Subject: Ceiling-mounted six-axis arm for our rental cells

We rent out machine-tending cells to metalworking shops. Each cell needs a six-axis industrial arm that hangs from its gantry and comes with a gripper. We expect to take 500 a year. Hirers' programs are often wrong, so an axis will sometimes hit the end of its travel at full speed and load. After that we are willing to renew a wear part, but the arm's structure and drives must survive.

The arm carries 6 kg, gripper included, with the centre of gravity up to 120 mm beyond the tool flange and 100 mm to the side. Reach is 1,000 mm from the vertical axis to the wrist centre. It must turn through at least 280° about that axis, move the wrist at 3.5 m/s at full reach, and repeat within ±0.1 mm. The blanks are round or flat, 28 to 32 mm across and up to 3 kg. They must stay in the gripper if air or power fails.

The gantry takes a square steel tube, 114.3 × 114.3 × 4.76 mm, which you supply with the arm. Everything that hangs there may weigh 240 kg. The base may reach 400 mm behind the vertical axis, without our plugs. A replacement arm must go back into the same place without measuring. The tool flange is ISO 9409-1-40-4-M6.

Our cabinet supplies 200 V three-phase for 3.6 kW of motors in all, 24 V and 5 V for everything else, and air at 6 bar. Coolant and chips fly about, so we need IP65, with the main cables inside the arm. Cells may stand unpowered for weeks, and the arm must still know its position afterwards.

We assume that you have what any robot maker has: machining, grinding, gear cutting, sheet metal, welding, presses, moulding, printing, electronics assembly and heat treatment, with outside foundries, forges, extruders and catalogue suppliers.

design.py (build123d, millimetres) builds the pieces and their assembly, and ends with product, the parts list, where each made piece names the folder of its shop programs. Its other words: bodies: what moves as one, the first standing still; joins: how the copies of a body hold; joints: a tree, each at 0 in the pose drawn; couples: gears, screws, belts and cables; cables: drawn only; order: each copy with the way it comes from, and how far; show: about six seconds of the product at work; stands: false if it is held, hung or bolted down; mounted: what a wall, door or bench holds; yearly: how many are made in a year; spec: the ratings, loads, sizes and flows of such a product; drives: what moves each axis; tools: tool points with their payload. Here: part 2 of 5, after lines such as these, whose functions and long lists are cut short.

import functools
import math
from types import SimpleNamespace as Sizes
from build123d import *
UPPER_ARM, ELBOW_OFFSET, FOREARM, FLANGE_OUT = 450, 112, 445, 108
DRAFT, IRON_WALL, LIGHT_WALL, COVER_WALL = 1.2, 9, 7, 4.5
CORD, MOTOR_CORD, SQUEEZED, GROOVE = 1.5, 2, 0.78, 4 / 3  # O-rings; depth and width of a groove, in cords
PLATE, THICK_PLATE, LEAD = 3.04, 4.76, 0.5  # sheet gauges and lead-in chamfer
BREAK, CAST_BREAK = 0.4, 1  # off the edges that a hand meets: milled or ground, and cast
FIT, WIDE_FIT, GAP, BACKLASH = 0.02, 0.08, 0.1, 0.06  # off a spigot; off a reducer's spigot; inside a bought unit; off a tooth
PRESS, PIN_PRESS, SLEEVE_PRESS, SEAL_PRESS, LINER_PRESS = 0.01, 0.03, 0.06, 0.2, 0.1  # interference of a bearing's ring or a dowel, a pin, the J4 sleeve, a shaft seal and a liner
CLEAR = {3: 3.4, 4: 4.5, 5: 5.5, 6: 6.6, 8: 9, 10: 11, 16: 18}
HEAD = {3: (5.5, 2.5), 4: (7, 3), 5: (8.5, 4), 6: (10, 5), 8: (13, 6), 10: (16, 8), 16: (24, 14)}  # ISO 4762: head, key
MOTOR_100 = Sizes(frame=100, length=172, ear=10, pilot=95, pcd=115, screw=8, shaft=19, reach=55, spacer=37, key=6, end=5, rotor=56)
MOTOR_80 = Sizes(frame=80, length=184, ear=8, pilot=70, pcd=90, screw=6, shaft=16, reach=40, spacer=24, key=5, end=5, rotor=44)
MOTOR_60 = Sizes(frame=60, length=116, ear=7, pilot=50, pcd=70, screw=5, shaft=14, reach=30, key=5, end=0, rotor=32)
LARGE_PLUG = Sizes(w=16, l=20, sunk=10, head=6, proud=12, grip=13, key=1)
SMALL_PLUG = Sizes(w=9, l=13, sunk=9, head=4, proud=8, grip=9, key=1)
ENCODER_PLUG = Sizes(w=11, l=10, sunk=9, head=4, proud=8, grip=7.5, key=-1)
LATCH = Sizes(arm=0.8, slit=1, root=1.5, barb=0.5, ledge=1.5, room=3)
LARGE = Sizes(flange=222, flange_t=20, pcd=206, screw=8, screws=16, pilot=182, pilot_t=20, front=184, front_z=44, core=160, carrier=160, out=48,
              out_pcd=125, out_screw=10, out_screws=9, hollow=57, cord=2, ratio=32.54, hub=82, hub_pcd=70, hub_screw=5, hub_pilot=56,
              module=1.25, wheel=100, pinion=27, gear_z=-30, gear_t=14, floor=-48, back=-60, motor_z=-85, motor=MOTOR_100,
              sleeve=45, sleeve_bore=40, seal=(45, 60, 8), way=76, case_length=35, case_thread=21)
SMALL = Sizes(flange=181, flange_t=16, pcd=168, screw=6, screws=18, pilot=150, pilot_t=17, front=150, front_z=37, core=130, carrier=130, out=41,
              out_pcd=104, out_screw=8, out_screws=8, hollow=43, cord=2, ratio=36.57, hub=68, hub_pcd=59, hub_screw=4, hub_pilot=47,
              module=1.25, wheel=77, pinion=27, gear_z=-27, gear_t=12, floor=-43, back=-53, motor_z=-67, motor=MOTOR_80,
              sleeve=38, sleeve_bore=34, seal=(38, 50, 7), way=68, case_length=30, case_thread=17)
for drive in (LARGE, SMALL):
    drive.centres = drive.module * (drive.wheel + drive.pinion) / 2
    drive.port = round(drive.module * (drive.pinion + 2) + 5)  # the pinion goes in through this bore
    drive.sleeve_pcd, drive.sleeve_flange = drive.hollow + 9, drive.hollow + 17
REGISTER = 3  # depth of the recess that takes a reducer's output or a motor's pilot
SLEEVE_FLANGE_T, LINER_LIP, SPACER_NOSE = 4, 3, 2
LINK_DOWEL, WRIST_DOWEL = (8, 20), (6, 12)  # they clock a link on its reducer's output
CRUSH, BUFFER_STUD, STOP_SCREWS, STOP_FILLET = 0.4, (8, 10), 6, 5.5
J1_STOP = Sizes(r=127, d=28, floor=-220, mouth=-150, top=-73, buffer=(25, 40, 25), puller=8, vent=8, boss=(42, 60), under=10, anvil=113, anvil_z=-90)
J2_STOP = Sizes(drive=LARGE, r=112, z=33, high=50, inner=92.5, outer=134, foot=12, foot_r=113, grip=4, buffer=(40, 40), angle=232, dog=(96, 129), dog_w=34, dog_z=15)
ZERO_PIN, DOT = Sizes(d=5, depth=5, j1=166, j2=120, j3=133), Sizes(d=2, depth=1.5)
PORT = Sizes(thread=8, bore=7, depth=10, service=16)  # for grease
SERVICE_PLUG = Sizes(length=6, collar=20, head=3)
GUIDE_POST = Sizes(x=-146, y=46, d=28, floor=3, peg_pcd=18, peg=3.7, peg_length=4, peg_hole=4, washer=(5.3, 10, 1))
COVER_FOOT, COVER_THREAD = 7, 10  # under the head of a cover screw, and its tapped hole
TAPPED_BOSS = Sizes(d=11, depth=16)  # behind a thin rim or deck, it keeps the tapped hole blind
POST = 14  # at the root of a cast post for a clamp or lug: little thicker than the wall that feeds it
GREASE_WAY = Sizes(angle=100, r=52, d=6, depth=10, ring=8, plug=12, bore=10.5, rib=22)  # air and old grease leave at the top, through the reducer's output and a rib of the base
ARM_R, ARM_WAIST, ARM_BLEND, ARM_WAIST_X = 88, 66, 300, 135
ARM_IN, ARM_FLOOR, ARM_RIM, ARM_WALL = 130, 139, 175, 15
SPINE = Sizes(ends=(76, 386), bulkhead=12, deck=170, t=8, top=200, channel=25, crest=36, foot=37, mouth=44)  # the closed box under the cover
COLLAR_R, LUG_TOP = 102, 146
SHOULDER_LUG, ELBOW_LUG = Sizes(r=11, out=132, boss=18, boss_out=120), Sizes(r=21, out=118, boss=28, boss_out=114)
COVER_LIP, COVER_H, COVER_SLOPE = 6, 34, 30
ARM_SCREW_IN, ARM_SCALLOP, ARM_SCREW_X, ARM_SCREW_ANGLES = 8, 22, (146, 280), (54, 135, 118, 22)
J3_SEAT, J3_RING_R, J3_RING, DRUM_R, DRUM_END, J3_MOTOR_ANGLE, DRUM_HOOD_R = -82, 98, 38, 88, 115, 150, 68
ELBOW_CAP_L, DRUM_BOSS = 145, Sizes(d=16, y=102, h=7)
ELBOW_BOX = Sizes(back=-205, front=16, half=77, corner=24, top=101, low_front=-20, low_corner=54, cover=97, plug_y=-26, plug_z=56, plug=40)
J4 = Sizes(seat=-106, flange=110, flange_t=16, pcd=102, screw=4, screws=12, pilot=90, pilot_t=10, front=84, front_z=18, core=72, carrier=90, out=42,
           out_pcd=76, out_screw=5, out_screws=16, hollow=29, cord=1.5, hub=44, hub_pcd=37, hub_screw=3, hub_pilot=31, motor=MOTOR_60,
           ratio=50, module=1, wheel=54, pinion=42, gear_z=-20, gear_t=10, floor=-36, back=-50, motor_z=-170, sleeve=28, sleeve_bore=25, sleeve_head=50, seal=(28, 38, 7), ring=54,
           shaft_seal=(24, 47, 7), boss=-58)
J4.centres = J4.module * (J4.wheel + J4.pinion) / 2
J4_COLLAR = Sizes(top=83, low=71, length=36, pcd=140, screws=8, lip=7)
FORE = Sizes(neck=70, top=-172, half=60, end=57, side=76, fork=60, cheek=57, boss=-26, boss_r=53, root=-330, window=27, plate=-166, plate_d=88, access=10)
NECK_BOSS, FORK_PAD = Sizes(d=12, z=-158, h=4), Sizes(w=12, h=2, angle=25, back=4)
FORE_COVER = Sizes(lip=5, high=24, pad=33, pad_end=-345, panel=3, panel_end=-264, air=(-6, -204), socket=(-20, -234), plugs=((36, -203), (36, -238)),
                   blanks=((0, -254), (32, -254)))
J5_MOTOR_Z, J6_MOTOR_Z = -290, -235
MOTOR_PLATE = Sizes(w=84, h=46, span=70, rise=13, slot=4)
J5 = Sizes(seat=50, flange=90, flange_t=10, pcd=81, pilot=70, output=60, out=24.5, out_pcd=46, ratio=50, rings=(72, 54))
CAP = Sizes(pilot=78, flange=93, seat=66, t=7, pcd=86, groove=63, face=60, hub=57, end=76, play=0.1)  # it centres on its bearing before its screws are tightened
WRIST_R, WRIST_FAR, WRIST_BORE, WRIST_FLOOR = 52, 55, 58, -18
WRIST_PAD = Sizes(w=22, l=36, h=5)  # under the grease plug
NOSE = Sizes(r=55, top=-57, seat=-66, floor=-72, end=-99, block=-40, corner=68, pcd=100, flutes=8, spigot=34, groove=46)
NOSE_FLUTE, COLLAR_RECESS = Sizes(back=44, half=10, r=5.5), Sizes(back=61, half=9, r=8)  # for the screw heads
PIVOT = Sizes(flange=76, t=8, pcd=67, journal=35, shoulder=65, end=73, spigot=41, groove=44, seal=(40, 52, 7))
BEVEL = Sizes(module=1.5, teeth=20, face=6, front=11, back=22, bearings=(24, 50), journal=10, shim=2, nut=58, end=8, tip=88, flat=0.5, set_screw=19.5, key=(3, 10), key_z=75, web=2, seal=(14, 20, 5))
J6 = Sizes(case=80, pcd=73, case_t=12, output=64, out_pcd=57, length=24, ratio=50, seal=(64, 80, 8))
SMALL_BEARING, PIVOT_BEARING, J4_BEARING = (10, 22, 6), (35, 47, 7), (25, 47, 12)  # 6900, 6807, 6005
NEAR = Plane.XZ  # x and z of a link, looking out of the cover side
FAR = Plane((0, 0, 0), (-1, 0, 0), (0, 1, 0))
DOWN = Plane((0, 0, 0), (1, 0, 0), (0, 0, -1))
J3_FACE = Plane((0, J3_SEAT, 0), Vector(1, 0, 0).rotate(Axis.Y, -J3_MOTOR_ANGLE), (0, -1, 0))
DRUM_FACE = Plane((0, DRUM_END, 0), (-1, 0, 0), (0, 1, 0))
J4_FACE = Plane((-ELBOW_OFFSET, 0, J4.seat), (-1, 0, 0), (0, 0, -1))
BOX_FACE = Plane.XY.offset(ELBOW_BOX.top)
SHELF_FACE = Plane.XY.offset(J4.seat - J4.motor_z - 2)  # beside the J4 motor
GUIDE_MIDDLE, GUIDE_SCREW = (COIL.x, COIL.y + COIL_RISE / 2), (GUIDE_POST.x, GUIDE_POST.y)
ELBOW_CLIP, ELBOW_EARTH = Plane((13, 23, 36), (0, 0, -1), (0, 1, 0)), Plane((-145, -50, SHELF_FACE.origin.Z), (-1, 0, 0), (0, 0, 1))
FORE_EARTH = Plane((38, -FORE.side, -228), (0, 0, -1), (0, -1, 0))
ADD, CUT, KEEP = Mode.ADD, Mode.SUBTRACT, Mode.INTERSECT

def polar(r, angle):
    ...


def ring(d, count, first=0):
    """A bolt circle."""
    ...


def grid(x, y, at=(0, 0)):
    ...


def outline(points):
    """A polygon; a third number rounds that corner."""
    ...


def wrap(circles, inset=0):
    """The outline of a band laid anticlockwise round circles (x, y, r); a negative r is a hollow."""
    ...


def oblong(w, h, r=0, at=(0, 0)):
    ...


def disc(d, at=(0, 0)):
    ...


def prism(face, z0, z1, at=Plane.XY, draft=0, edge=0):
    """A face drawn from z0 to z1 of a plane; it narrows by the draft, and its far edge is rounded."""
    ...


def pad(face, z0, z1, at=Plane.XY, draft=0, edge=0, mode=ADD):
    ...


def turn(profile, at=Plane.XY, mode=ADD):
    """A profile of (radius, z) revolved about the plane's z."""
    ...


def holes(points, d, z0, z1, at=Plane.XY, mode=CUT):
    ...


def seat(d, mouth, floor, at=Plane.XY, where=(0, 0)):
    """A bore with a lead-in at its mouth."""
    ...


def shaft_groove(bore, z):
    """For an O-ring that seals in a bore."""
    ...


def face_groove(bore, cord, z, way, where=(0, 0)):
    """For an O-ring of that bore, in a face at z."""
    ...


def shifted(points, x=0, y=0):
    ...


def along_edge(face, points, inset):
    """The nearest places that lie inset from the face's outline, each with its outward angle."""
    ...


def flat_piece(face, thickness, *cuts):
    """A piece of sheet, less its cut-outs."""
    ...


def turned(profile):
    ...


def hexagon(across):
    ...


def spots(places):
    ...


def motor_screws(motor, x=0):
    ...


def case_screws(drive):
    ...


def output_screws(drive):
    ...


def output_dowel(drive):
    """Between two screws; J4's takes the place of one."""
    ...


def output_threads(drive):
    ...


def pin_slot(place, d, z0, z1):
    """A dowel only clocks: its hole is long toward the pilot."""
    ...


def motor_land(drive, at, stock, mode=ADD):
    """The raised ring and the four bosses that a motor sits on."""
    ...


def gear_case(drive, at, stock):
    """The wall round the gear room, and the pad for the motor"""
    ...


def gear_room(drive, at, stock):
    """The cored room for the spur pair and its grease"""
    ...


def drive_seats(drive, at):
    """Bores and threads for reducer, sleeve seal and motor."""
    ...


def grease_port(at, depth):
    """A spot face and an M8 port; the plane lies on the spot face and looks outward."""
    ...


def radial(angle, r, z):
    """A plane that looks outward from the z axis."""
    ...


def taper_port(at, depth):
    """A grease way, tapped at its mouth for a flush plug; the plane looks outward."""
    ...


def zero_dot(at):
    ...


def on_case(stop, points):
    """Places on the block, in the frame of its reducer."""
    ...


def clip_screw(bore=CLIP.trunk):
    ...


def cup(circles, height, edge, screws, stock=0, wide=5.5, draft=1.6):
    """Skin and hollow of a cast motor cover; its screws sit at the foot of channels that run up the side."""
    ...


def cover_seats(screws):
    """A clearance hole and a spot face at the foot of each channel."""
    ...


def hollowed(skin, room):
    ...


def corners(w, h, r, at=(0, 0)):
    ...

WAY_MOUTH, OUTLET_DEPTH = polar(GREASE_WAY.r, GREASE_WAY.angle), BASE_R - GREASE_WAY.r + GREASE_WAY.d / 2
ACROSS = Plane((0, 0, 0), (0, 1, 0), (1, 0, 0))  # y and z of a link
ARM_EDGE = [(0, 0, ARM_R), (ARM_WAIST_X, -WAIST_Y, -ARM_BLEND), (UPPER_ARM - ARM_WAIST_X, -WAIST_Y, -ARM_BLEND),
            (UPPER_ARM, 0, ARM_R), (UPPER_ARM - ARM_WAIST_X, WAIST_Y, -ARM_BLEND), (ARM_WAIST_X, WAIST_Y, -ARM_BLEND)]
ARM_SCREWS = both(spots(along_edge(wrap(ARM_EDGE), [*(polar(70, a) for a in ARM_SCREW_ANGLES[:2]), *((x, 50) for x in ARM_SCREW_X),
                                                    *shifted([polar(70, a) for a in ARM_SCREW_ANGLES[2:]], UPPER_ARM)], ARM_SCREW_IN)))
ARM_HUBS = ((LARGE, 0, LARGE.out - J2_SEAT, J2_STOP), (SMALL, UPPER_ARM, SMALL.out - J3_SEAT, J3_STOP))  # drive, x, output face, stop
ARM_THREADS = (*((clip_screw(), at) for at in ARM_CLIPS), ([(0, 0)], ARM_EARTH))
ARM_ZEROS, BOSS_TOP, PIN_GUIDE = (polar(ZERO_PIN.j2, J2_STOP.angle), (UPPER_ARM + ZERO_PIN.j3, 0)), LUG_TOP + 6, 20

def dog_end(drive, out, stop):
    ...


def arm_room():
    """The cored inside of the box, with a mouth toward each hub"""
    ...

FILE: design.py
@functools.cache
def arm_casting(stock=0):
    (near, far), s = SPINE.ends, SPINE
    with BuildPart() as tray:
        pad(wrap(ARM_EDGE, ARM_WALL - 1.5), ARM_RIM + 4, ARM_FLOOR, draft=1.6, edge=4)
        pad(oblong(far - near, 2 * ARM_R, at=((near + far) / 2, 0)), ARM_FLOOR - 1, s.deck, draft=DRAFT, mode=CUT)
    with BuildPart() as crests:  # the harness lies between them
        for side in (-1, 1):
            section = [(s.channel, s.deck - 1), (s.foot, s.deck - 1), (s.crest, s.top, 3), (s.channel + 1, s.top, 3)]
            pad(outline([(side * y, *rest) for y, *rest in section]), near, far, ACROSS)
        pad(oblong(far - near, 2 * ARM_R, at=((near + far) / 2, 0)), ARM_FLOOR - 1, s.top + 1, draft=DRAFT, mode=KEEP)
    with BuildPart() as arm:
        pad(wrap(ARM_EDGE, -1), ARM_IN, ARM_RIM + stock, draft=DRAFT)
        pad(wrap([(UPPER_ARM, 0, COLLAR_R), (UPPER_ARM + ELBOW_LUG.out, 0, ELBOW_LUG.r)]), ARM_IN, LUG_TOP, draft=3, edge=2)
        pad(wrap([(0, 0, ARM_R - 4), (*polar(SHOULDER_LUG.out, J2_STOP.angle), SHOULDER_LUG.r)]), ARM_IN, LUG_TOP, draft=3, edge=3)
        add(tray.part, mode=CUT)
        add(crests.part)
        for (drive, x, out, stop), lug in zip(ARM_HUBS, (SHOULDER_LUG, ELBOW_LUG)):
            toward, (inner, outer) = Plane(Pos(x, 0) * Rot(0, 0, stop.angle)), stop.dog
            pad(disc(drive.carrier + 14, (x, 0)), ARM_IN, out - REGISTER - stock, draft=2)
            pad(disc(lug.boss, (lug.boss_out, 0)), LUG_TOP - 1, BOSS_TOP, toward, 5, 2)
            for root, end, w in ((inner, dog_end(drive, out, stop), stop.dog_w), (drive.carrier / 2 + 1, out, stop.dog_w - 2)):  # the stop dog, and its web to the hub
                pad(oblong(outer - root, w, 5, ((outer + root) / 2, 0)), ARM_IN, end, toward, DRAFT)
            r, mouth = drive.way / 2 - 4, out - REGISTER - 4
            turn([(0, mouth), (r + 1.2, mouth), (r, ARM_IN), (r + 0.6, ARM_FLOOR + 1), (0, ARM_FLOOR + 1)], Plane((x, 0, 0)), CUT)
    return arm.part


def make_upper_arm():
    with BuildPart() as arm:
        hollowed(arm_casting(), arm_room())
        for drive, x, out, stop in ARM_HUBS:
            seat(drive.carrier, out - REGISTER, out, where=(x, 0))
            holes([(x, 0)], drive.way, out, ARM_FLOOR + 1)
            holes(shifted(output_screws(drive), x), CLEAR[drive.out_screw], out, ARM_FLOOR)
            holes(shifted(output_screws(drive), x), HEAD[drive.out_screw][0] + 2, ARM_FLOOR - 1, ARM_FLOOR + 6)
            holes(shifted([output_dowel(drive)], x), LINK_DOWEL[0] - PRESS, out, out + LINK_DOWEL[1] / 2)
        guide = dog_end(LARGE, *ARM_HUBS[0][2:])
        holes(ARM_ZEROS, ZERO_PIN.d, guide, BOSS_TOP)
        holes(ARM_ZEROS[:1], ZERO_PIN.d + 1, guide + PIN_GUIDE, BOSS_TOP)
        holes(ARM_SCREWS, 5, ARM_RIM, ARM_RIM - 11)
        for points, at in ARM_THREADS:
            holes(points, 5, 0, -COVER_THREAD, at)
    return arm.part


@functools.cache
def arm_cover_casting(stock=0):
    with BuildPart() as cover:
        pad(wrap(ARM_EDGE), -stock, COVER_LIP, draft=DRAFT, edge=1.5)
        pad(wrap(ARM_EDGE, 10), COVER_LIP - 1, COVER_H, draft=COVER_SLOPE, edge=14)
    with BuildPart() as room:
        pad(wrap(ARM_EDGE, 17.2), -stock - 1, COVER_LIP + 2, draft=2)
        pad(wrap(ARM_EDGE, 17.7), COVER_LIP + 2, COVER_H - COVER_WALL, draft=COVER_SLOPE, edge=9)
        for place in ARM_SCREWS:
            pad(disc(ARM_SCALLOP + 2 * COVER_WALL, place), COVER_H, -stock - 2, draft=2, mode=CUT)
    return cover.part, room.part


def make_arm_cover():
    with BuildPart() as cover:
        hollowed(*arm_cover_casting())
        holes(ARM_SCREWS, CLEAR[5], 0, COVER_LIP)
        holes(ARM_SCREWS, ARM_SCALLOP, COVER_LIP - 0.5, COVER_H)
    return cover.part


# Elbow
J3_MOTOR_AT = polar(SMALL.centres, 180 - J3_MOTOR_ANGLE)  # on the drum's end face
DRUM_EDGE = [(0, 0, DRUM_R), (J3_MOTOR_AT[0] + 0.5, 0, DRUM_HOOD_R), (*J3_MOTOR_AT, DRUM_HOOD_R)]
DRUM_SCREWS = [(*polar(DRUM_R - 7, a), a) for a in (168, 262)] + [(*shifted([polar(DRUM_HOOD_R - 7, a)], J3_MOTOR_AT[0], y)[0], a) for a, y in ((-35, 0), (85, J3_MOTOR_AT[1]))]
BOX_EDGE = corners(ELBOW_BOX.front - ELBOW_BOX.back, 2 * ELBOW_BOX.half, ELBOW_BOX.corner, ((ELBOW_BOX.front + ELBOW_BOX.back) / 2, 0))
BOX_SCREWS = [(x, side * (ELBOW_BOX.half - 7), side * 90) for x in (ELBOW_BOX.back + 40, ELBOW_BOX.front - 40) for side in (-1, 1)]
J4_COLLAR_SCREWS = ring(J4_COLLAR.pcd, J4_COLLAR.screws, 22.5)
J3_PORT = Plane((0, J3_SEAT + 27, 2 - J3_RING_R), (1, 0, 0), (0, 0, -1))
J4_PORT_Z = J4.seat + 24
J3_NIPPLE = Plane(NEAR.location * radial(-6, J3_RING_R - 0.5, -J3_SEAT - 27).location)
ELBOW_PORTS = [(J3_NIPPLE, 28), *((Plane((-ELBOW_OFFSET, way * (ELBOW_BOX.half + 1), J4_PORT_Z), (1, 0, 0), (0, way, 0)), 39) for way in (-1, 1))]  # mouth, depth
J3_ZERO = Plane((-ZERO_PIN.j3, -ELBOW_BOX.half - 3, 0), (1, 0, 0), (0, -1, 0))  # it lies under the upper arm's lug with J3 at -90
COLLAR_DOT = radial(0, J4_COLLAR.low + 2, J4_COLLAR.length - 4)
ELBOW_THREADS = ((clip_screw(), ELBOW_CLIP), ([(0, 0)], ELBOW_EARTH), ([GUIDE_SCREW], SHELF_FACE))
GUIDE_PEGS = shifted(ring(GUIDE_POST.peg_pcd, 2), *GUIDE_SCREW)
PLUG_FACE = Plane((ELBOW_BOX.back + 2.5, ELBOW_BOX.plug_y, ELBOW_BOX.plug_z), (0, -1, 0), (-1, 0, 0))


def elbow_body(wall, stock=0, drum_stock=0):
    """The J3 drum and the box that carries J4, drawn wall inside the skin."""
    grow = 3  # of the box, at the parting
    low = [(ELBOW_BOX.low_front - ELBOW_BOX.low_corner, y, ELBOW_BOX.low_corner) for y in (ELBOW_BOX.low_corner - ELBOW_BOX.half - 1, ELBOW_BOX.half + 1 - ELBOW_BOX.low_corner)]
    low += [(ELBOW_BOX.back + ELBOW_BOX.low_corner, y, ELBOW_BOX.low_corner) for _, y, _ in reversed(low)]
    with BuildPart() as body:
        pad(wrap(BOX_EDGE, wall - grow), 0, ELBOW_BOX.top + stock - 2.3 * wall, draft=DRAFT)
        underside = wrap([*low[1:], low[0]], wall)
        loft([wrap(BOX_EDGE, wall - grow), underside.moved(Pos(0, 0, J4.seat + 2 * wall))], ruled=True)
        if stock:
            pad(underside, J4.seat, J4.seat - stock, draft=3)
        r, end = DRUM_R - wall, J3_SEAT - DRUM_END + 1.2 * wall
        step = [(0, -J3_RING), (r - 4, -J3_RING)] if wall else [(0, drum_stock), (J3_RING_R, drum_stock), (J3_RING_R, -J3_RING, 3), (r - 3, -J3_RING - 8, 4)]
        turn([*step, (r + 3, end + 3), (r + 3, end - drum_stock), (0, end - drum_stock)], J3_FACE)
        pad(wrap(DRUM_EDGE, wall), ELBOW_BOX.half - DRUM_END - 18, drum_stock - 1.2 * wall, DRUM_FACE)
    return body.part


@functools.cache
def elbow_skin(stock=0, drum_stock=0):
    with BuildPart() as elbow:
        add(elbow_body(0, stock, drum_stock))
        turn([(0, 0), (DRUM_BOSS.d / 2, 0), (DRUM_BOSS.d / 2 - 1, DRUM_BOSS.h - 0.5, 2), (0, DRUM_BOSS.h)], Plane((DRUM_R, DRUM_BOSS.y, 0), (0, 1, 0), (1, 0, 0)))
    return elbow.part


@functools.cache
def elbow_room(stock=0):
    """One room for the J3 motor, the J4 drive shaft and the harness, and the two gear rooms"""
    with BuildPart() as room:
        add(elbow_body(LIGHT_WALL))
        pad(wrap(DRUM_EDGE, 13), -20, 12, DRUM_FACE)
        holes(spots(DRUM_SCREWS), TAPPED_BOSS.d, 0, -TAPPED_BOSS.depth, DRUM_FACE)
        pad(wrap(BOX_EDGE, 13), -20, 12, BOX_FACE)
        holes(spots(BOX_SCREWS), TAPPED_BOSS.d, 0, -TAPPED_BOSS.depth, BOX_FACE)
        add(gear_case(SMALL, J3_FACE, stock), mode=CUT)
        pad(wrap([(0, 0, 54), (J4.centres, 0, 36)]), 0, J4.back, J4_FACE, mode=CUT)
        pad(disc(J4_BEARING[1] + 15, (J4.centres, 0)), J4.back + 1, J4.boss, J4_FACE, mode=CUT)
        pad(disc(J4_COLLAR.pcd + 10), 0, -16, J4_FACE, mode=CUT)
        pad(oblong(18, 22, 6, (-ELBOW_OFFSET, J4_PORT_Z - 2)), -ELBOW_BOX.half, ELBOW_BOX.half, NEAR, mode=CUT)
        pad(wrap([(0, 0, 7), (ZERO_PIN.j3 - SMALL.flange / 2 + 7, 0, 7)]), 0, -ZERO_PIN.depth - 6, J3_ZERO, mode=CUT)  # the boss runs on as a rib to the J3 ring, which feeds it
        pad(oblong(84, 170, at=(J4.centres + 10, 0)), J4.motor_z + 12, J4.motor_z + 2, J4_FACE, mode=CUT)
        motor_land(J4, J4_FACE, stock, CUT)
        pad(disc(POST, *clip_screw()), J3_SEAT - SMALL.back - 2 - ELBOW_CLIP.origin.Y, 0, ELBOW_CLIP, 1, mode=CUT)
        add(gear_room(SMALL, J3_FACE, stock))
        turn([(0, 12), (J4.pilot / 2 - 3, 12), (J4.pilot / 2 - 3, J4.floor, 4), (0, J4.floor)], J4_FACE)
        pad(disc(52, (J4.centres, 0)), J4.gear_z + 4, J4.floor + 1, J4_FACE)
        pad(disc(J4_BEARING[1] - 6, (J4.centres, 0)), J4.floor + 2, J4.motor_z - 6, J4_FACE)
        pad(disc(J4_BEARING[1] + 4, (J4.centres, 0)), J4.boss - 1, J4.boss + 4, J4_FACE, 45)
        pad(disc(J4.sleeve - 2), J4.floor + 2, J4.back - 4, J4_FACE)
    return room.part


def make_elbow_housing():
    with BuildPart() as elbow:
        hollowed(elbow_skin(), elbow_room())
        drive_seats(SMALL, J3_FACE)
        seat(J4.pilot, 0, -J4.pilot_t - 1, J4_FACE)
        holes(case_screws(J4), 4, 0, -11, J4_FACE)
        holes(J4_COLLAR_SCREWS, 5, 0, -11, J4_FACE)
        holes([(0, 0)], J4.seal[1] + 6, J4.floor + 1, J4.floor - 1, J4_FACE)
        seat(J4.seal[1], J4.floor - 1, J4.floor - 1 - J4.seal[2], J4_FACE)
        holes([(0, 0)], J4.sleeve + 3, J4.floor, J4.back - 1, J4_FACE)
        holes([(J4.centres, 0)], J4_BEARING[1], J4.boss, J4.floor + 2, J4_FACE)  # H7: the bearing floats, and the shaft's seal is pressed in behind it
        seat(MOTOR_60.pilot, J4.motor_z, J4.motor_z + 13, J4_FACE, (J4.centres, 0))
        holes(motor_screws(MOTOR_60, J4.centres), 5, J4.motor_z, J4.motor_z + 12, J4_FACE)
        holes(spots(DRUM_SCREWS), 5, 0, -COVER_THREAD, DRUM_FACE)
        holes(spots(BOX_SCREWS), 5, 0, -COVER_THREAD, BOX_FACE)
        grease_port(J3_PORT, 27)
        for port in ELBOW_PORTS:
            taper_port(*port)
        holes([(0, 0)], ZERO_PIN.d, 1, -ZERO_PIN.depth, J3_ZERO)
        for points, at in ELBOW_THREADS:
            holes(points, 5, 0, -COVER_THREAD, at)
        holes(GUIDE_PEGS, GUIDE_POST.peg_hole, 0, -COVER_THREAD, SHELF_FACE)
    return elbow.part


def elbow_cap_casting(stock=0):
    return cup(DRUM_EDGE, ELBOW_CAP_L, 12, DRUM_SCREWS, stock)


def make_elbow_motor_cover():
    with BuildPart() as cover:
        hollowed(*elbow_cap_casting())
        cover_seats(DRUM_SCREWS)
    return cover.part


def box_cover_casting(stock=0):
    return cup(BOX_EDGE, ELBOW_BOX.cover, 12, BOX_SCREWS, stock, 8)


def make_elbow_box_cover():
    with BuildPart() as cover:
        hollowed(*box_cover_casting())
        cover_seats(BOX_SCREWS)
        holes([(0, 0)], ELBOW_BOX.plug + 14, 0, 4, PLUG_FACE)
        holes([(0, 0)], ELBOW_BOX.plug, 0, -8, PLUG_FACE)
    return cover.part


def recesses(recess, count, z0, z1):
    with PolarLocations(0, count, 180 / count):
        pad(oblong(40, 2 * recess.half, recess.r, (recess.back + 20, 0)), z0, z1, mode=CUT)


def j4_collar_profile():
    c = J4_COLLAR
    return [(J4.flange / 2 + 0.05 + LEAD, 0), (c.top, 0), (c.top, 17), (c.low + 2, 29), (c.low + 2, c.length - 1), (c.low + 1, c.length),
            (J4.carrier / 2 + 1, c.length), (J4.carrier / 2 + 1, c.length - 8), (J4.flange / 2 + 0.05, c.length - 8), (J4.flange / 2 + 0.05, LEAD)]


def make_j4_collar():
    with BuildPart() as collar:
        turn(j4_collar_profile())
        holes(J4_COLLAR_SCREWS, CLEAR[5], 0, J4_COLLAR.lip)
        recesses(COLLAR_RECESS, J4_COLLAR.screws, J4_COLLAR.lip, J4_COLLAR.length)
        zero_dot(COLLAR_DOT)
    return collar.part


# Forearm
FORE_EDGE = [(0, -FOREARM, FORE.end), (FORE.half - 16, FORE.top - 16, 16), (16 - FORE.half, FORE.top - 16, 16)]
FORE_SCREWS = along_edge(wrap(FORE_EDGE), [*((x, z) for x in (-34, 34) for z in (FORE.top - 8, FORE_COVER.pad_end - 16)), (0, -FOREARM - 40)], 5.5)
J4_OUT = J4.seat - J4.out
PLATE_SCREWS = grid(MOTOR_PLATE.span, 2 * MOTOR_PLATE.rise)
J5_CASE_SCREWS, CAP_SCREWS = ring(J5.pcd, 8, 22.5), ring(CAP.pcd, 6)
VALVE_FACE = Plane((FORE.half + 4, 0, -250), (0, 1, 0), (1, 0, 0))
VALVE_SCREWS = grid(76, 100)
NECK_SCREWS = output_threads(J4)
BEHIND_BOSS = [(x, y) for x, y in NECK_SCREWS if y > -FORE.boss]  # these four go in through the near window, and are tightened there before the motors
ACCESS_HOLES = [p for p in NECK_SCREWS if p not in BEHIND_BOSS]  # for a straight driver
FORE_DOTS = [radial(180, FORE.neck, J4_OUT - 2), Plane((-FORE.boss_r, FORE.boss - 5, -FOREARM), (0, 0, 1), (-1, 0, 0))]


@functools.cache
def forearm_skin(stock=0, end_stock=0):
    with BuildPart() as forearm:
        for plane in (NEAR, FAR):
            pad(wrap(FORE_EDGE, -1.6), 0, FORE.side + stock, plane, DRAFT)
        top = J4_OUT + REGISTER + end_stock
        turn([(0, top), (FORE.neck, top), (FORE.neck, FORE.top + 2, 4), (FORE.half - 6, FORE.top - 14), (0, FORE.top - 14)])
        pad(disc(NECK_BOSS.d, (0, NECK_BOSS.z)), FORE.neck - 2, FORE.neck + NECK_BOSS.h, NEAR, 5, 2)
        for _, y in VALVE_SCREWS[1:3]:
            pad(outline([(0, y - 7), (46, y - 6), (46, y + 6), (0, y + 7), (-46, y + 6), (-46, y - 6)]), -10, end_stock, VALVE_FACE)
    return forearm.part


@functools.cache
def forearm_room(stock=0):
    """The fork, and the motors' room with a window in each side."""
    with BuildPart() as room:
        pad(outline([(-FORE.fork, FORE.root, 10), (FORE.fork, FORE.root, 10), (FORE.fork, -FOREARM - 70), (-FORE.fork, -FOREARM - 70)]), -72, 72, ACROSS)
        for plane, land in ((NEAR, -FORE.boss), (FAR, FORE.cheek)):  # the wrist runs between these two machined faces
            turn([(0, FORE.fork + 1), (FORE.boss_r, FORE.fork + 1), (FORE.boss_r, land + CAST_BREAK), (FORE.boss_r - CAST_BREAK - stock, land - stock), (0, land - stock)],
                 Plane(plane.location * Pos(0, -FOREARM)), CUT)
        pad(oblong(FORK_PAD.w, 10, 1.5, (0, FORE.boss_r + FORK_PAD.h - 5)).moved(Pos(0, -FOREARM) * Rot(0, 0, -FORK_PAD.angle)), FORE.fork + 1, FORK_PAD.back - FORE.boss, NEAR, mode=CUT)
        pad(oblong(2 * (FORE.half - LIGHT_WALL), 2 * (FORE.side - 9), 16), FORE.top - 9, FORE.root + LIGHT_WALL)
        pad(disc(J4.out_pcd + 22), FORE.plate - 2, FORE.top - 12)
        for x, y in VALVE_SCREWS:  # each boss runs on as a rib to the side that feeds it
            pad(wrap([(x, y, 7), (math.copysign(FORE.side - 7, x), y, 7)]), -6, -18, VALVE_FACE, mode=CUT)
        pad(outline([(x, z, 8) for x, z in grid(2 * FORE.window, FORE.top - FORE.root - 26, (0, (FORE.top + FORE.root) / 2 - 3))]), -FORE.side - 12, FORE.side + 12, NEAR)
        pad(disc(J5.pilot - 6, (0, -FOREARM)), -FORE.side - 12, FORE.side + 12, NEAR)
        pad(disc(J5.flange - 5, (0, -FOREARM)), J5.seat + 3, FORE.side + 12, NEAR)
    return room.part

def make_forearm():
    with BuildPart() as forearm:
        hollowed(forearm_skin(), forearm_room())
        seat(J4.carrier, J4_OUT + REGISTER, J4_OUT)
        seat(J4.sleeve_head, J4_OUT - SQUEEZED * CORD, FORE.plate - 1)
        holes([(0, 0)], FORE.plate_d, FORE.plate, FORE.plate - 3)
        holes([(0, 0)], J4.ring, J4_OUT, J4_OUT - SQUEEZED * CORD)
        holes(NECK_SCREWS, CLEAR[5], -J4_OUT, -FORE.plate, DOWN)
        holes(ACCESS_HOLES, FORE.access, -FORE.root - LIGHT_WALL, -FORE.root, DOWN)
        holes([output_dowel(J4)], WRIST_DOWEL[0] - PRESS, -J4_OUT, WRIST_DOWEL[1] / 2 - J4_OUT, DOWN)
        for at in FORE_DOTS:
            zero_dot(at)
        wrist = (0, -FOREARM)
        holes([wrist], J5.flange + 1, FORE.side, J5.seat, NEAR)
        seat(J5.pilot, J5.seat, -FORE.boss - 1, NEAR, wrist)
        holes(shifted(J5_CASE_SCREWS, *wrist), 4, J5.seat, J5.seat - 9, NEAR)
        holes([wrist], CAP.flange + 1, FORE.side, CAP.seat, FAR)
        seat(CAP.pilot, CAP.seat, FORE.cheek - 1, FAR, wrist)
        holes(shifted(CAP_SCREWS, *wrist), 3, CAP.seat, CAP.seat - 6, FAR)
        for plane, z in ((NEAR, J5_MOTOR_Z), (FAR, J6_MOTOR_Z)):
            holes(spots(FORE_SCREWS), 4, FORE.side, FORE.side - 9, plane)
            holes(shifted(PLATE_SCREWS, 0, z), 4, FORE.side, FORE.side - 9, plane)
        holes(VALVE_SCREWS, 5, 0, -COVER_THREAD, VALVE_FACE)
        holes([(0, 0)], 5, 0, -COVER_THREAD, FORE_EARTH)
    return forearm.part


@functools.cache
def forearm_cover_casting(stock=0):
    c = FORE_COVER
    bulge = corners(2 * FORE.half - 5, FORE.top - c.pad_end - 2, 14, (0, (FORE.top + c.pad_end) / 2 - 1))
    with BuildPart() as room:
        pad(wrap(FORE_EDGE, 6.5), -stock - 1, c.high - 4, draft=10, edge=4)
        pad(wrap(bulge, 5.5), -stock - 1, c.pad - 4, draft=4, edge=3)
        for x, y, _ in FORE_SCREWS:
            pad(disc(20, (x, y)), c.pad, -stock - 2, draft=2, mode=CUT)
    with BuildPart() as cover:
        pad(wrap(FORE_EDGE), -stock, c.lip, draft=DRAFT)
        pad(wrap(FORE_EDGE, 2), c.lip - 1, c.high, draft=14, edge=7)
        pad(wrap(bulge), c.lip - 1, c.pad, draft=4, edge=5)
        pad(oblong(96, FORE.top - c.panel_end - 22, 6, (0, (FORE.top + c.panel_end) / 2 - 11)), c.pad - 1, c.pad + c.panel, draft=10)
    return cover.part, room.part


def make_far_forearm_cover():
    with BuildPart() as cover:
        hollowed(*forearm_cover_casting())
        holes(spots(FORE_SCREWS), CLEAR[4], 0, FORE_COVER.lip)
        holes(spots(FORE_SCREWS), 9, FORE_COVER.lip - 0.5, 40)
    return cover.part


def make_near_forearm_cover():
    with BuildPart() as cover:
        add(make_far_forearm_cover())
        holes([FORE_COVER.air], 10, FORE_COVER.high, 40)
        holes([FORE_COVER.socket], 16, FORE_COVER.high, 40)
        holes(FORE_COVER.plugs + FORE_COVER.blanks, 8, FORE_COVER.high, 40)
    return cover.part


# Wrist
J5_OUT_SCREWS = ring(J5.out_pcd, 8, 22.5)[7:] + ring(J5.out_pcd, 8, 22.5)[:5]  # none beside the J6 bevel gear
PIVOT_SCREWS, NOSE_SCREWS = ring(PIVOT.pcd, 6), ring(NOSE.pcd, NOSE.flutes, 22.5)
WRIST_PORT = Plane((0, 24, WRIST_R + WRIST_PAD.h - 1), (1, 0, 0), (0, 0, 1))
WRIST_PORT_DEPTH = WRIST_PORT.origin.Z - WRIST_BORE / 2 + 2
WRIST_VENT, WRIST_DOT = (Plane((x, y, 0), (0, 0, 1), (-1, 0, 0)) for x, y in ((0.5 - WRIST_R, -6), (-WRIST_R, 5 - J5.out)))
NOSE_DOT = Plane((J6.case / 2 + 4, 0, -NOSE.end))


@functools.cache
def wrist_casting(stock=0):
    with BuildPart() as wrist:
        side = [(NOSE.r + 2, NOSE.seat - 4 - stock), (NOSE.r + 2, NOSE.block, 5), (WRIST_R - 8, NOSE.block, 4), (WRIST_R - 8, -20)]
        block = outline([*side, *((-x, *rest) for x, *rest in reversed(side))])
        for plane, width, block_width in ((NEAR, J5.out, J5.out - 1), (FAR, WRIST_FAR, WRIST_FAR + stock)):
            pad(disc(2 * WRIST_R + 1.2), 0, width + stock, plane, DRAFT)
            pad(block, 0, block_width, plane, DRAFT)
        pad(oblong(WRIST_PAD.w, 4 * WRIST_PAD.h, 2, (0, WRIST_R - WRIST_PAD.h)), 0, WRIST_PAD.l, FAR, DRAFT)
        pad(disc(2 * NOSE.corner + 8), WRIST_R + WRIST_PAD.h + 2, NOSE.seat - 10, mode=KEEP)
        turn([(0, NOSE.top + 1), (NOSE.r - 0.5, NOSE.top - 2), (NOSE.r - 0.5, NOSE.seat - 1 - stock), (0, NOSE.seat - 1 - stock)])
    return wrist.part


def make_wrist_body():
    with BuildPart() as wrist:
        add(wrist_casting())
        split(bisect_by=Plane.XY.offset(NOSE.seat))
        seat(PIVOT.flange, WRIST_FAR, WRIST_FAR - PIVOT.t, FAR)
        seat(WRIST_BORE, WRIST_FAR - PIVOT.t, WRIST_FLOOR, FAR)
        holes(PIVOT_SCREWS, 4, WRIST_FAR - PIVOT.t, WRIST_FAR - PIVOT.t - 10, FAR)
        seat(20, J5.out, -WRIST_FLOOR - 1, NEAR)
        holes(J5_OUT_SCREWS, CLEAR[5], J5.out, -WRIST_FLOOR, NEAR)
        seat(NOSE.spigot, -NOSE.seat, 18, DOWN)
        holes(NOSE_SCREWS, 4, -NOSE.seat, -NOSE.top - 0.5, DOWN)
        grease_port(WRIST_PORT, WRIST_PORT_DEPTH)
        taper_port(WRIST_VENT, 25)
        zero_dot(WRIST_DOT)
    return wrist.part


def nose_profile():
    """From the wrist centre toward the flange; the spigot holds the bearings of the J6 bevel shaft."""
    near, far = BEVEL.bearings
    r, bore = NOSE.spigot / 2 - 0.015, (SMALL_BEARING[1] - PRESS) / 2
    return [(bore + LEAD, near), (r - LEAD, near), (r, near + LEAD), (r, -NOSE.seat), (NOSE.r, -NOSE.seat), (NOSE.r, -NOSE.end - 2), (NOSE.r - 2, -NOSE.end),
            (J6.case / 2 + LEAD, -NOSE.end), (J6.case / 2, -NOSE.end - LEAD), (J6.case / 2, -NOSE.floor), (13.5, -NOSE.floor), (13.5, far + 6),
            (bore + LEAD, far + 6), (bore, far + 6 - LEAD), (bore, far), (9.5, far), (9.5, near + 6), (bore, near + 6), (bore, near + LEAD)]


J6_CASE_SCREWS, J6_OUT_SCREWS = ring(J6.pcd, 8), ring(J6.out_pcd, 8, 22.5)


def make_wrist_nose():
    with BuildPart() as nose:
        turn(nose_profile())
        shaft_groove(NOSE.spigot, NOSE.groove)
        holes(NOSE_SCREWS, CLEAR[4], -NOSE.seat, -NOSE.floor)
        holes(J6_CASE_SCREWS, 3, -NOSE.seat, -NOSE.floor)
        recesses(NOSE_FLUTE, NOSE.flutes, -NOSE.floor, -NOSE.end)
        zero_dot(NOSE_DOT)
    return nose.part


# Fasteners, bearings and seals
@functools.cache
def make_screw(d, length):
    """ISO 4762"""
    head, key = HEAD[d]
    with BuildPart() as screw:
        turn([(0, -length), (0.39 * d, -length), (d / 2, 0.12 * d - length), (d / 2, 0), (head / 2, 0), (head / 2, 0.9 * d), (0.45 * head, d), (0, d)])
        pad(hexagon(key), 0.45 * d, d, mode=CUT)
    return screw.part


@functools.cache
def make_set_screw(d, length):
    """ISO 4026"""
    with BuildPart() as screw:
        turn([(0, -length), (0.39 * d, -length), (d / 2, 0.12 * d - length), (d / 2, 0), (0, 0)])
        pad(hexagon(d / 2), -0.39 * length, 0, mode=CUT)
    return screw.part


def make_nut(d, across, height):
    with BuildPart() as nut:
        turn([(d / 2, 0), (across / 2 - 0.1, 0), (0.7 * across, 0.15 * across), (0.7 * across, height - 0.15 * across), (across / 2 - 0.1, height), (d / 2, height)])
        pad(hexagon(across), 0, height, mode=KEEP)
    return nut.part


def make_ring(bore, outside, width):
    return turned([(bore / 2, 0), (outside / 2, 0), (outside / 2, width), (bore / 2, width)])


def make_dowel(d, length):
    """ISO 2338"""
    return turned([(0, 0), (0.4 * d, 0), (d / 2, 0.1 * d), (d / 2, length - 0.1 * d), (0.4 * d, length), (0, length)])


def make_diamond_pin(d, length):
    """Its head is relieved along x, toward the round dowel."""
    with BuildPart() as pin:
        add(make_dowel(d, length))
        for side in (-1, 1):
            pad(outline([(side * 0.3 * d, 0), (0, -0.7 * d), (side * d, 0), (0, 0.7 * d)]), 0, length / 3, mode=CUT)
    return pin.part


def make_inner_ring(bore, outside, width):
    return make_ring(bore, bore + 0.32 * (outside - bore) - 0.04, width)


def make_outer_ring(bore, outside, width):
    return make_ring(bore + 0.32 * (outside - bore) + GAP, outside, width)


def make_lip_seal(shaft, outside, width):
    """DIN 3760 A; the lip is drawn a tenth into its shaft, and the rubber skin into its bore."""
    r, big = shaft / 2, (outside + SEAL_PRESS) / 2
    case, lip = min(1.5, 0.15 * (outside - shaft)), min(2, 0.25 * (outside - shaft))
    return turned([(r + 0.6, 0), (big - 0.4, 0), (big, 0.4), (big, width), (big - case, width), (big - case, 1.6), (r + lip, 1.6),
                   (r + lip, width - 1), (r + 0.6, width - 1), (r - 0.1, width - 2), (r + 0.6, width - 3)])


def o_ring_r(drive):
    return (drive.pilot + 2 * LEAD + drive.pcd - CLEAR[drive.screw]) / 4


def o_ring_bore(drive):
    return round(2 * o_ring_r(drive) - drive.cord)


def make_o_ring(bore, cord=CORD):
    with BuildPart() as o_ring:
        Torus((bore + cord) / 2, cord / 2)
    return o_ring.part


def make_shaft_ring(bore):
    """An O-ring as it is stretched into its shaft's groove."""
    return make_o_ring(bore - (1 + SQUEEZED) * CORD)


def make_plug():
    """DIN 908 M8 x 1"""
    with BuildPart() as plug:
        turn([(0, -8), (3.4, -8), (4, -7.4), (4, 0), (6, 0), (6, 2.5), (5.5, 3), (0, 3)])
        pad(hexagon(4), -1, 3, mode=CUT)
    return plug.part


def make_service_plug():
    """EN 60423 M16 x 1.5: its collar stops it within the wall of the base, clear of the turret."""
    r, s = PORT.service / 2, SERVICE_PLUG
    with BuildPart() as plug:
        turn([(0, -s.length), (r - 1, -s.length), (r, 1 - s.length), (r, 0), (s.collar / 2, 0), (s.collar / 2, s.head, 1), (0, s.head)])
        pad(hexagon(r), -1, s.head, mode=CUT)
    return plug.part


def make_grease_nipple():
    """DIN 71412 A M8 x 1"""
    with BuildPart() as nipple:
        turn([(0, -7), (3.4, -7), (4, -6.4), (4, 0), (2.5, 3), (2.5, 6), (3.25, 7.5, 1), (2, 10), (0, 10)])
        pad(hexagon(9), 0, 3.5)
    return nipple.part


def make_buffer(stop):
    """Urethane, bonded to a steel disc with a stud."""
    (d, length), (stud_d, reach) = stop.buffer, BUFFER_STUD
    return turned([(0, -reach), (stud_d / 2 - 0.8, -reach), (stud_d / 2, 0.8 - reach), (stud_d / 2, 0), (d / 2, 0), (d / 2, length, 2), (0, length)])


def stop_pin_profile(grind=0):
    """Its neck carries the buffer."""
    s, r, neck = J1_STOP, (J1_STOP.d + PIN_PRESS) / 2, J1_STOP.buffer[0] / 2
    return [(0, s.floor), (r - LEAD, s.floor), (r + grind, s.floor + 2), (r + grind, s.top - s.buffer[2]), (neck, s.top - s.buffer[2]), (neck, s.top - 2), (neck - 1, s.top), (0, s.top)]


def make_j1_stop_pin():
    with BuildPart() as pin:
        turn(stop_pin_profile())
        holes([(0, 0)], J1_STOP.puller, J1_STOP.top, J1_STOP.top - 2 * J1_STOP.puller)
    return pin.part


def make_pin_buffer():
    """A urethane sleeve, drawn a little under its pin."""
    bore, outside, length = J1_STOP.buffer
    return make_ring(bore - 2 * SEAL_PRESS, outside, length)


# Servo motors: z runs out along the shaft from the flange, and the sockets look along -x
def motor_stations(motor):
    """The ends of stator, brake and encoder."""
    return -round(0.56 * motor.length), -round(0.8 * motor.length), -motor.length


def socket_places(motor):
    """Where the power cable and the encoder cable plug in."""
    stator, brake, encoder = motor_stations(motor)
    return (-motor.frame / 2, 0, (stator + brake) / 2), (-motor.frame / 2, 0, (brake + encoder) / 2)


def make_stator(motor):
    end, head = motor_stations(motor)[0], HEAD[motor.screw][0]
    with BuildPart() as stator:
        pad(oblong(motor.frame, motor.frame, motor.frame / 10), 0, end)
        for angle in range(45, 360, 90):
            pad(oblong(40, head + 2.5, head / 2 + 1, (motor.pcd / 2 + 19 - head / 2, 0)).moved(Rot(0, 0, angle)), -motor.ear, end, mode=CUT)
        turn([(0, 0), (motor.pilot / 2 - FIT / 2, 0), (motor.pilot / 2 - FIT / 2, REGISTER - LEAD), (motor.pilot / 2 - LEAD, REGISTER), (0, REGISTER)])
        holes(motor_screws(motor), CLEAR[motor.screw], 0, -motor.ear)
        holes([(0, 0)], motor.shaft + 5 + GAP, REGISTER, end)
        holes([(0, 0)], motor.rotor + 1, -motor.ear - 4, end)
    return stator.part


def key_top(motor):
    return (motor.shaft - FIT) / 2 + 0.4 * motor.key  # DIN 6885


def shaft_key(motor, z0, z1):
    pad(oblong(motor.key, motor.key - FIT, at=(key_top(motor) - motor.key / 2, 0)), z0, z1)


def make_rotor(motor):
    stator, brake, _ = motor_stations(motor)
    r, neck, step = motor.shaft / 2 - FIT / 2, motor.shaft / 2 + 2.5, REGISTER
    with BuildPart() as rotor:
        turn([(0, brake - 10), (neck, brake - 10), (neck, stator + 6), (motor.rotor / 2, stator + 6), (motor.rotor / 2, -motor.ear - 8), (neck, -motor.ear - 8),
              (neck, step), (r, step), (r, motor.reach - LEAD), (r - LEAD, motor.reach), (0, motor.reach)])
        shaft_key(motor, step + 1, motor.reach - 1)
        if motor.end:
            holes([(0, 0)], motor.end, motor.reach, motor.reach - 12)
    return rotor.part


def motor_plugs(motor):
    """Size and seat of the power plug and of the encoder plug."""
    sizes = (LARGE_PLUG if motor.frame >= 80 else SMALL_PLUG, ENCODER_PLUG)
    return [(size, Plane(place, (0, 0, 1), (-1, 0, 0))) for size, place in zip(sizes, socket_places(motor))]


def plug_outline(size):
    """One cut corner keys it."""
    (x, y), *others = grid(size.l, size.key * size.w)
    return outline([(x, y / 2), (x - size.w / 4, y), *others])


def latch_barb(size):
    """A long ramp leads it in, and its back is square."""
    x, z = -size.l / 2, -LATCH.ledge
    return prism(outline([(x, LATCH.root - size.sunk), (x - LATCH.barb, z - 1), (x - LATCH.barb, z), (x, z)]), -size.w / 2, size.w / 2, NEAR)


CORD_GRIP = ((LATCH.room + 1) / 2, 0)


def make_motor_plug(size):
    """The latch springs from the nose, and ends in a tab beside the cord grip."""
    with BuildPart() as plug:
        pad(plug_outline(size), -size.sunk, 0)
        add(latch_barb(size))
        pad(oblong(LATCH.arm, size.w, at=((LATCH.arm - size.l) / 2, 0)), 0, size.head + 2)
        pad(oblong(size.l + 1 - LATCH.room, size.w + 2, 1.5, CORD_GRIP), 0, size.head)
        pad(disc(size.grip, CORD_GRIP), size.head, size.proud, edge=1)
        pad(oblong(LATCH.slit, size.w + 1, at=(LATCH.arm + (LATCH.slit - size.l) / 2, 0)), LATCH.root - size.sunk, 0, mode=CUT)
    return plug.part


def motor_can(motor, d, z0, z1, inside, size, at):
    socket, deep = at.origin.Z, motor.frame / 4 + 2
    with BuildPart() as can:
        turn([(0, z0), (d / 2, z0), (d / 2, z1, d / 20), (0, z1)])
        pad(oblong(deep, size.w + 5, 1, ((deep - motor.frame) / 2, 0)), socket - size.l / 2 - 2.5, socket + size.l / 2 + 2.5)
        holes([(0, 0)], motor.shaft + 5 + GAP, z0, inside)
        pad(plug_outline(size), -size.sunk, 0, at, mode=CUT)
        add(latch_barb(size).moved(at.location), mode=CUT)
    return can.part


def make_brake(motor):
    stator, brake, _ = motor_stations(motor)
    return motor_can(motor, motor.pcd - HEAD[motor.screw][0] - 6, stator, brake, brake, *motor_plugs(motor)[0])


def make_encoder(motor):
    _, brake, encoder = motor_stations(motor)
    return motor_can(motor, 0.62 * motor.frame, brake, encoder, brake - 11, *motor_plugs(motor)[1])


# Hollow reducers of J1 to J4, each in three parts
def hub_screws(drive):
    return ring(drive.hub_pcd, 6)


def sleeve_screws(drive):
    return ring(drive.sleeve_pcd, 4, 45)


def make_reducer_case(drive, stop=None):
    bore, pilot, hub = (drive.core + GAP) / 2, (drive.pilot - WIDE_FIT) / 2, (drive.hub + GAP) / 2
    with BuildPart() as case:
        turn([(bore, 4 - drive.pilot_t), (hub, 4 - drive.pilot_t), (hub, -drive.pilot_t), (pilot - 1, -drive.pilot_t), (pilot, 1 - drive.pilot_t), (pilot, 0),
              (drive.flange / 2, 0), (drive.flange / 2, drive.flange_t - 1), (drive.flange / 2 - 0.5, drive.flange_t), (drive.front / 2, drive.flange_t),
              (drive.front / 2, drive.front_z), (bore, drive.front_z)])
        face_groove(o_ring_bore(drive), drive.cord, 0, 1)
        holes(case_screws(drive), CLEAR[drive.screw], 0, drive.flange_t)
        for place in on_case(stop, stop.pins) if stop else ():
            pin_slot(place, drive.screw, 0, drive.flange_t)
    return case.part


def make_reducer_output(drive):
    r, recess, back = (drive.carrier - WIDE_FIT) / 2, (drive.hub + GAP) / 2 + 6, 4 + GAP - drive.pilot_t
    with BuildPart() as output:
        turn([(recess, back), ((drive.core - FIT) / 2, back), ((drive.core - FIT) / 2, drive.front_z + 0.5), (r, drive.front_z + 0.6), (r, drive.out - LEAD),
              (r - LEAD, drive.out), (drive.hollow / 2 + LEAD, drive.out), (drive.hollow / 2, drive.out - LEAD), (drive.hollow / 2, GAP), (recess, GAP)])
        holes(output_threads(drive), drive.out_screw, drive.out, drive.out - 2 * drive.out_screw - 4)
        d, length = WRIST_DOWEL if drive is J4 else LINK_DOWEL
        pin_slot(output_dowel(drive), d, drive.out - length / 2 - 1, drive.out)
        if drive is not J4:
            holes(sleeve_screws(drive), 4, drive.out, drive.out - 10)
        if drive is LARGE:  # the way runs across to the hollow and the main bearing; on J2 the upper arm shuts it
            holes([WAY_MOUTH], GREASE_WAY.d - 1, drive.out, drive.out - GREASE_WAY.depth)
            holes([(0, 0)], GREASE_WAY.d, 0, drive.core, radial(GREASE_WAY.angle, 0, drive.out - GREASE_WAY.depth))
            face_groove(GREASE_WAY.ring, CORD, drive.out, -1, WAY_MOUTH)
    return output.part


def make_reducer_input(drive):
    bore, spigot, end = min(drive.sleeve + 2, drive.hollow) / 2, (drive.hub_pilot - FIT) / 2, drive.gear_z - 5
    with BuildPart() as hub:
        turn([(bore, end), (spigot - 0.4, end), (spigot, end + 0.4), (spigot, drive.gear_z), (drive.hub / 2, drive.gear_z), (drive.hub / 2, 4 + GAP - drive.pilot_t),
              (drive.hub / 2 + 6, 4 + GAP - drive.pilot_t), (drive.hub / 2 + 6, 0), (bore, 0)])
        holes(hub_screws(drive), drive.hub_screw, drive.gear_z, drive.gear_z + 12)
    return hub.part


# Spur gears, 20 degree involute
def half_tooth(module, count, r, backlash=BACKLASH):
    """Half the angle of a tooth at a radius."""
    pitch = module * count / 2
    base = pitch * math.cos(math.radians(20))
    involute = lambda radius: math.sqrt(max(radius / base, 1) ** 2 - 1) - math.acos(min(base / radius, 1))
    return math.degrees((math.pi * module / 2 - backlash) / (2 * pitch) + involute(pitch) - involute(r))


def toothed(module, count):
    pitch, step = module * count / 2, 360 / count
    root, tip = pitch - 1.25 * module, pitch + module
    low = max(pitch * math.cos(math.radians(20)), root + module / 3)
    flank = [(r, half_tooth(module, count, r)) for r in (low, (2 * low + tip) / 3, tip)]
    arcs = [[(r, -a) for r, a in flank], [(tip, -flank[2][1]), (tip, 0), flank[2]], flank[::-1], [flank[0], (root, step / 2), (low, step - flank[0][1])]]
    return Face(Wire([Edge.make_three_point_arc(*(polar(r, a + k * step) for r, a in arc)) for k in range(count) for arc in arcs]))


def gear_recess(drive):
    """Diameter and floor of the recess for the screw heads."""
    return drive.hub_pcd + HEAD[drive.hub_screw][0] + 3, drive.gear_z - drive.gear_t + drive.hub_screw + 1


def gear(drive):
    (recess, floor), back = gear_recess(drive), drive.gear_z - drive.gear_t
    with BuildPart() as wheel:
        pad(toothed(drive.module, drive.wheel), back, drive.gear_z)
        pad(disc(recess), back - 1, floor, edge=0.8, mode=CUT)
        seat(drive.hub_pilot, drive.gear_z, back)
        holes(hub_screws(drive), CLEAR[drive.hub_screw], back, drive.gear_z)
    return wheel.part


def keyway_top(motor):
    return motor.shaft / 2 + motor.key / 2 - 0.2  # DIN 6885


def keyway(motor, z0, z1):
    pad(oblong(keyway_top(motor), motor.key, at=(keyway_top(motor) / 2, 0)), z0, z1, mode=CUT)


def pinion(drive):
    motor, width = drive.motor, drive.gear_t + 2
    with BuildPart() as wheel:
        pad(toothed(drive.module, drive.pinion), 0, width)
        seat(motor.shaft, 0, width)
        keyway(motor, 0, width)
    return wheel.part


def make_large_gear():
    return gear(LARGE)


def make_small_gear():
    return gear(SMALL)


def make_j4_gear():
    return gear(J4)


def make_large_pinion():
    return pinion(LARGE)


def make_small_pinion():
    return pinion(SMALL)


def pinion_spacer_profile(motor):
    """From the shoulder of the motor's shaft to the pinion; only its nose bears, and the rest runs clear of the motor's face."""
    bore, nose, skin = motor.shaft / 2 + 0.05, motor.shaft / 2 + 2, motor.shaft / 2 + 5.5
    return [(bore, 0), (nose, 0), (nose, SPACER_NOSE), (skin, SPACER_NOSE), (skin, motor.spacer), (bore, motor.spacer)]


def pinion_spacer(motor):
    with BuildPart() as spacer:
        turn(pinion_spacer_profile(motor))
        keyway(motor, 0, motor.spacer)
    return spacer.part


def make_large_pinion_spacer():
    return pinion_spacer(MOTOR_100)


def make_small_pinion_spacer():
    return pinion_spacer(MOTOR_80)


def make_end_washer():
    return flat_piece(disc(24), PLATE, disc(CLEAR[5]))


J4_SHAFT = Sizes(start=J4.motor_z + 14, socket=17, d=J4.shaft_seal[0], slot_floor=6, seat=J4.back + 3, screws=J4.motor_z + 22, angles=(90, 180), teeth=(J4.gear_z - J4.gear_t - 1, J4.gear_z + 1))


def j4_shaft_profile(grind=0):
    s, journal, (back, front) = J4_SHAFT, (J4_BEARING[0] + PRESS) / 2 + grind, J4_SHAFT.teeth
    shoulder, root = s.seat + J4_BEARING[2], J4.module * (J4.pinion + 2) / 2
    return [(0, s.start + s.socket), (MOTOR_60.shaft / 2, s.start + s.socket), (MOTOR_60.shaft / 2, s.start + LEAD), (MOTOR_60.shaft / 2 + LEAD, s.start),
            (s.d / 2 - LEAD, s.start), (s.d / 2, s.start + LEAD), (s.d / 2, s.seat - 2), (journal, s.seat), (journal, shoulder), (15, shoulder), (15, back), (root, back), (root, front), (0, front)]


def j4_key_slot(inset=0):
    """It takes the motor's key, and is open at the shaft's end."""
    return wrap([(x, 0, MOTOR_60.key / 2) for x in (-MOTOR_60.key, J4_SHAFT.socket - 1)], inset)


def make_j4_pinion_shaft():
    with BuildPart() as shaft:
        turn([*j4_shaft_profile()[:-3], (0, J4_SHAFT.teeth[0])])
        pad(toothed(J4.module, J4.pinion), *J4_SHAFT.teeth)
        pad(j4_key_slot(), J4_SHAFT.slot_floor, J4_SHAFT.d, radial(0, 0, J4_SHAFT.start), mode=CUT)
        for angle in J4_SHAFT.angles:
            holes([(0, 0)], 5, 0, J4_SHAFT.d, radial(angle, 0, J4_SHAFT.screws))
    return shaft.part


# Cable sleeves, stops and clamps
sleeve_groove = lambda drive: drive.out - 3


def sleeve_profile(drive, grind=0):
    bore, skin, spigot, end, top = drive.sleeve_bore / 2, drive.sleeve / 2, (drive.hollow - 2 * WIDE_FIT) / 2, drive.back - 2, drive.out + SLEEVE_FLANGE_T
    return [(bore, end + 1), (bore + 0.5, end), (skin - 0.8, end), (skin + grind, end + 3), (skin + grind, drive.out - 6), (spigot - LEAD, drive.out - 6), (spigot, drive.out - 6 + LEAD),
            (spigot, drive.out), (drive.sleeve_flange / 2, drive.out), (drive.sleeve_flange / 2, top), (bore + 1, top), (bore, top - 1)]


def cable_sleeve(drive):
    with BuildPart() as sleeve:
        turn(sleeve_profile(drive))
        shaft_groove(drive.hollow, sleeve_groove(drive))
        holes(sleeve_screws(drive), CLEAR[4], drive.out, drive.out + SLEEVE_FLANGE_T)
    return sleeve.part


def make_large_sleeve():
    return cable_sleeve(LARGE)


def make_small_sleeve():
    return cable_sleeve(SMALL)


J4_SLEEVE_ENDS = (J4.back - 1, J4.seat - FORE.plate)


def j4_sleeve_profile(grind=0):
    (end, top), bore, skin, head, neck = J4_SLEEVE_ENDS, J4.sleeve_bore / 2, J4.sleeve / 2, (J4.sleeve_head + SLEEVE_PRESS) / 2, J4.out + 0.2
    return [(bore + 0.3, end), (skin - 0.6, end), (skin + grind, end + 2), (skin + grind, neck), (head + grind, neck), (head + grind, top - LEAD - grind), (head - LEAD, top),
            (bore + LEAD, top), (bore, top - LEAD), (bore, end + 0.3)]


def make_j4_sleeve():
    return turned(j4_sleeve_profile())


def liner_profile(drive):
    """An acetal tube with flared mouths keeps the harness off the steel sleeve; z runs from under its collar."""
    skin = (drive.sleeve_bore + LINER_PRESS) / 2
    wall, collar, length = (1.5, 1.3, J4_SLEEVE_ENDS[1] - J4_SLEEVE_ENDS[0] - 13) if drive is J4 else (2, 4, drive.out + SLEEVE_FLANGE_T - drive.back + 5)
    bore, rim = drive.sleeve_bore / 2 - wall, drive.sleeve_bore / 2 + collar
    return [(bore + wall / 2, -length), (skin - 0.3, -length), (skin, 1 - length), (skin, 0), (rim, 0), (rim, LINER_LIP), (bore + wall, LINER_LIP), (bore, -1), (bore, wall - length)]


def make_large_liner():
    return turned(liner_profile(LARGE))


def make_small_liner():
    return turned(liner_profile(SMALL))


def make_j4_liner():
    return turned(liner_profile(J4))


def plain_screws(drive, stop):
    return [p for p in case_screws(drive) if not stop or all(math.dist(p, q) > 1 for q in on_case(stop, stop.screws))]


def arc_band(inner, outer, first, last):
    middle = (first + last) / 2
    return Face(Wire([Edge.make_three_point_arc(*(polar(outer, a) for a in (first, middle, last))), Edge.make_line(polar(outer, last), polar(inner, last)),
                      Edge.make_three_point_arc(*(polar(inner, a) for a in (last, middle, first))), Edge.make_line(polar(inner, first), polar(outer, first))]))


def stop_body(stop, inner):
    """The part between the two buffers' seats."""
    return arc_band(inner, stop.outer, *stop.sector).cut(*(prism(oblong(120, 120), 0, 60, at) for at in stop.seats)).face()


def stop_outline(stop):
    inner = stop.drive.front / 2 + 0.5
    face = arc_band(inner, stop.foot_r, -stop.span, stop.span).fuse(stop_body(stop, inner)).clean().face()
    return face.fillet_2d(STOP_FILLET, [v for v in face.vertices() if math.isclose(math.hypot(v.X, v.Y), stop.foot_r, abs_tol=0.01)])


def stop_block(stop):
    """Six of the reducer's screws hold its long foot down, and two dowels in the reducer's flange take the blow."""
    d = stop.drive.screw
    with BuildPart() as block:
        pad(stop_outline(stop), 0, stop.foot)
        pad(stop_body(stop, stop.inner), stop.foot, stop.high)
        holes(stop.screws, CLEAR[d], 0, stop.grip)
        if stop.grip < stop.foot:
            holes(stop.screws, HEAD[d][0] + 1, stop.grip, stop.high)
        holes(stop.pins, d - PIN_PRESS, 0, stop.foot)
        for at in stop.seats:
            holes([(0, 0)], BUFFER_STUD[0], 0, -BUFFER_STUD[1] - 1, at)
    return block.part


def make_j2_stop():
    return stop_block(J2_STOP)
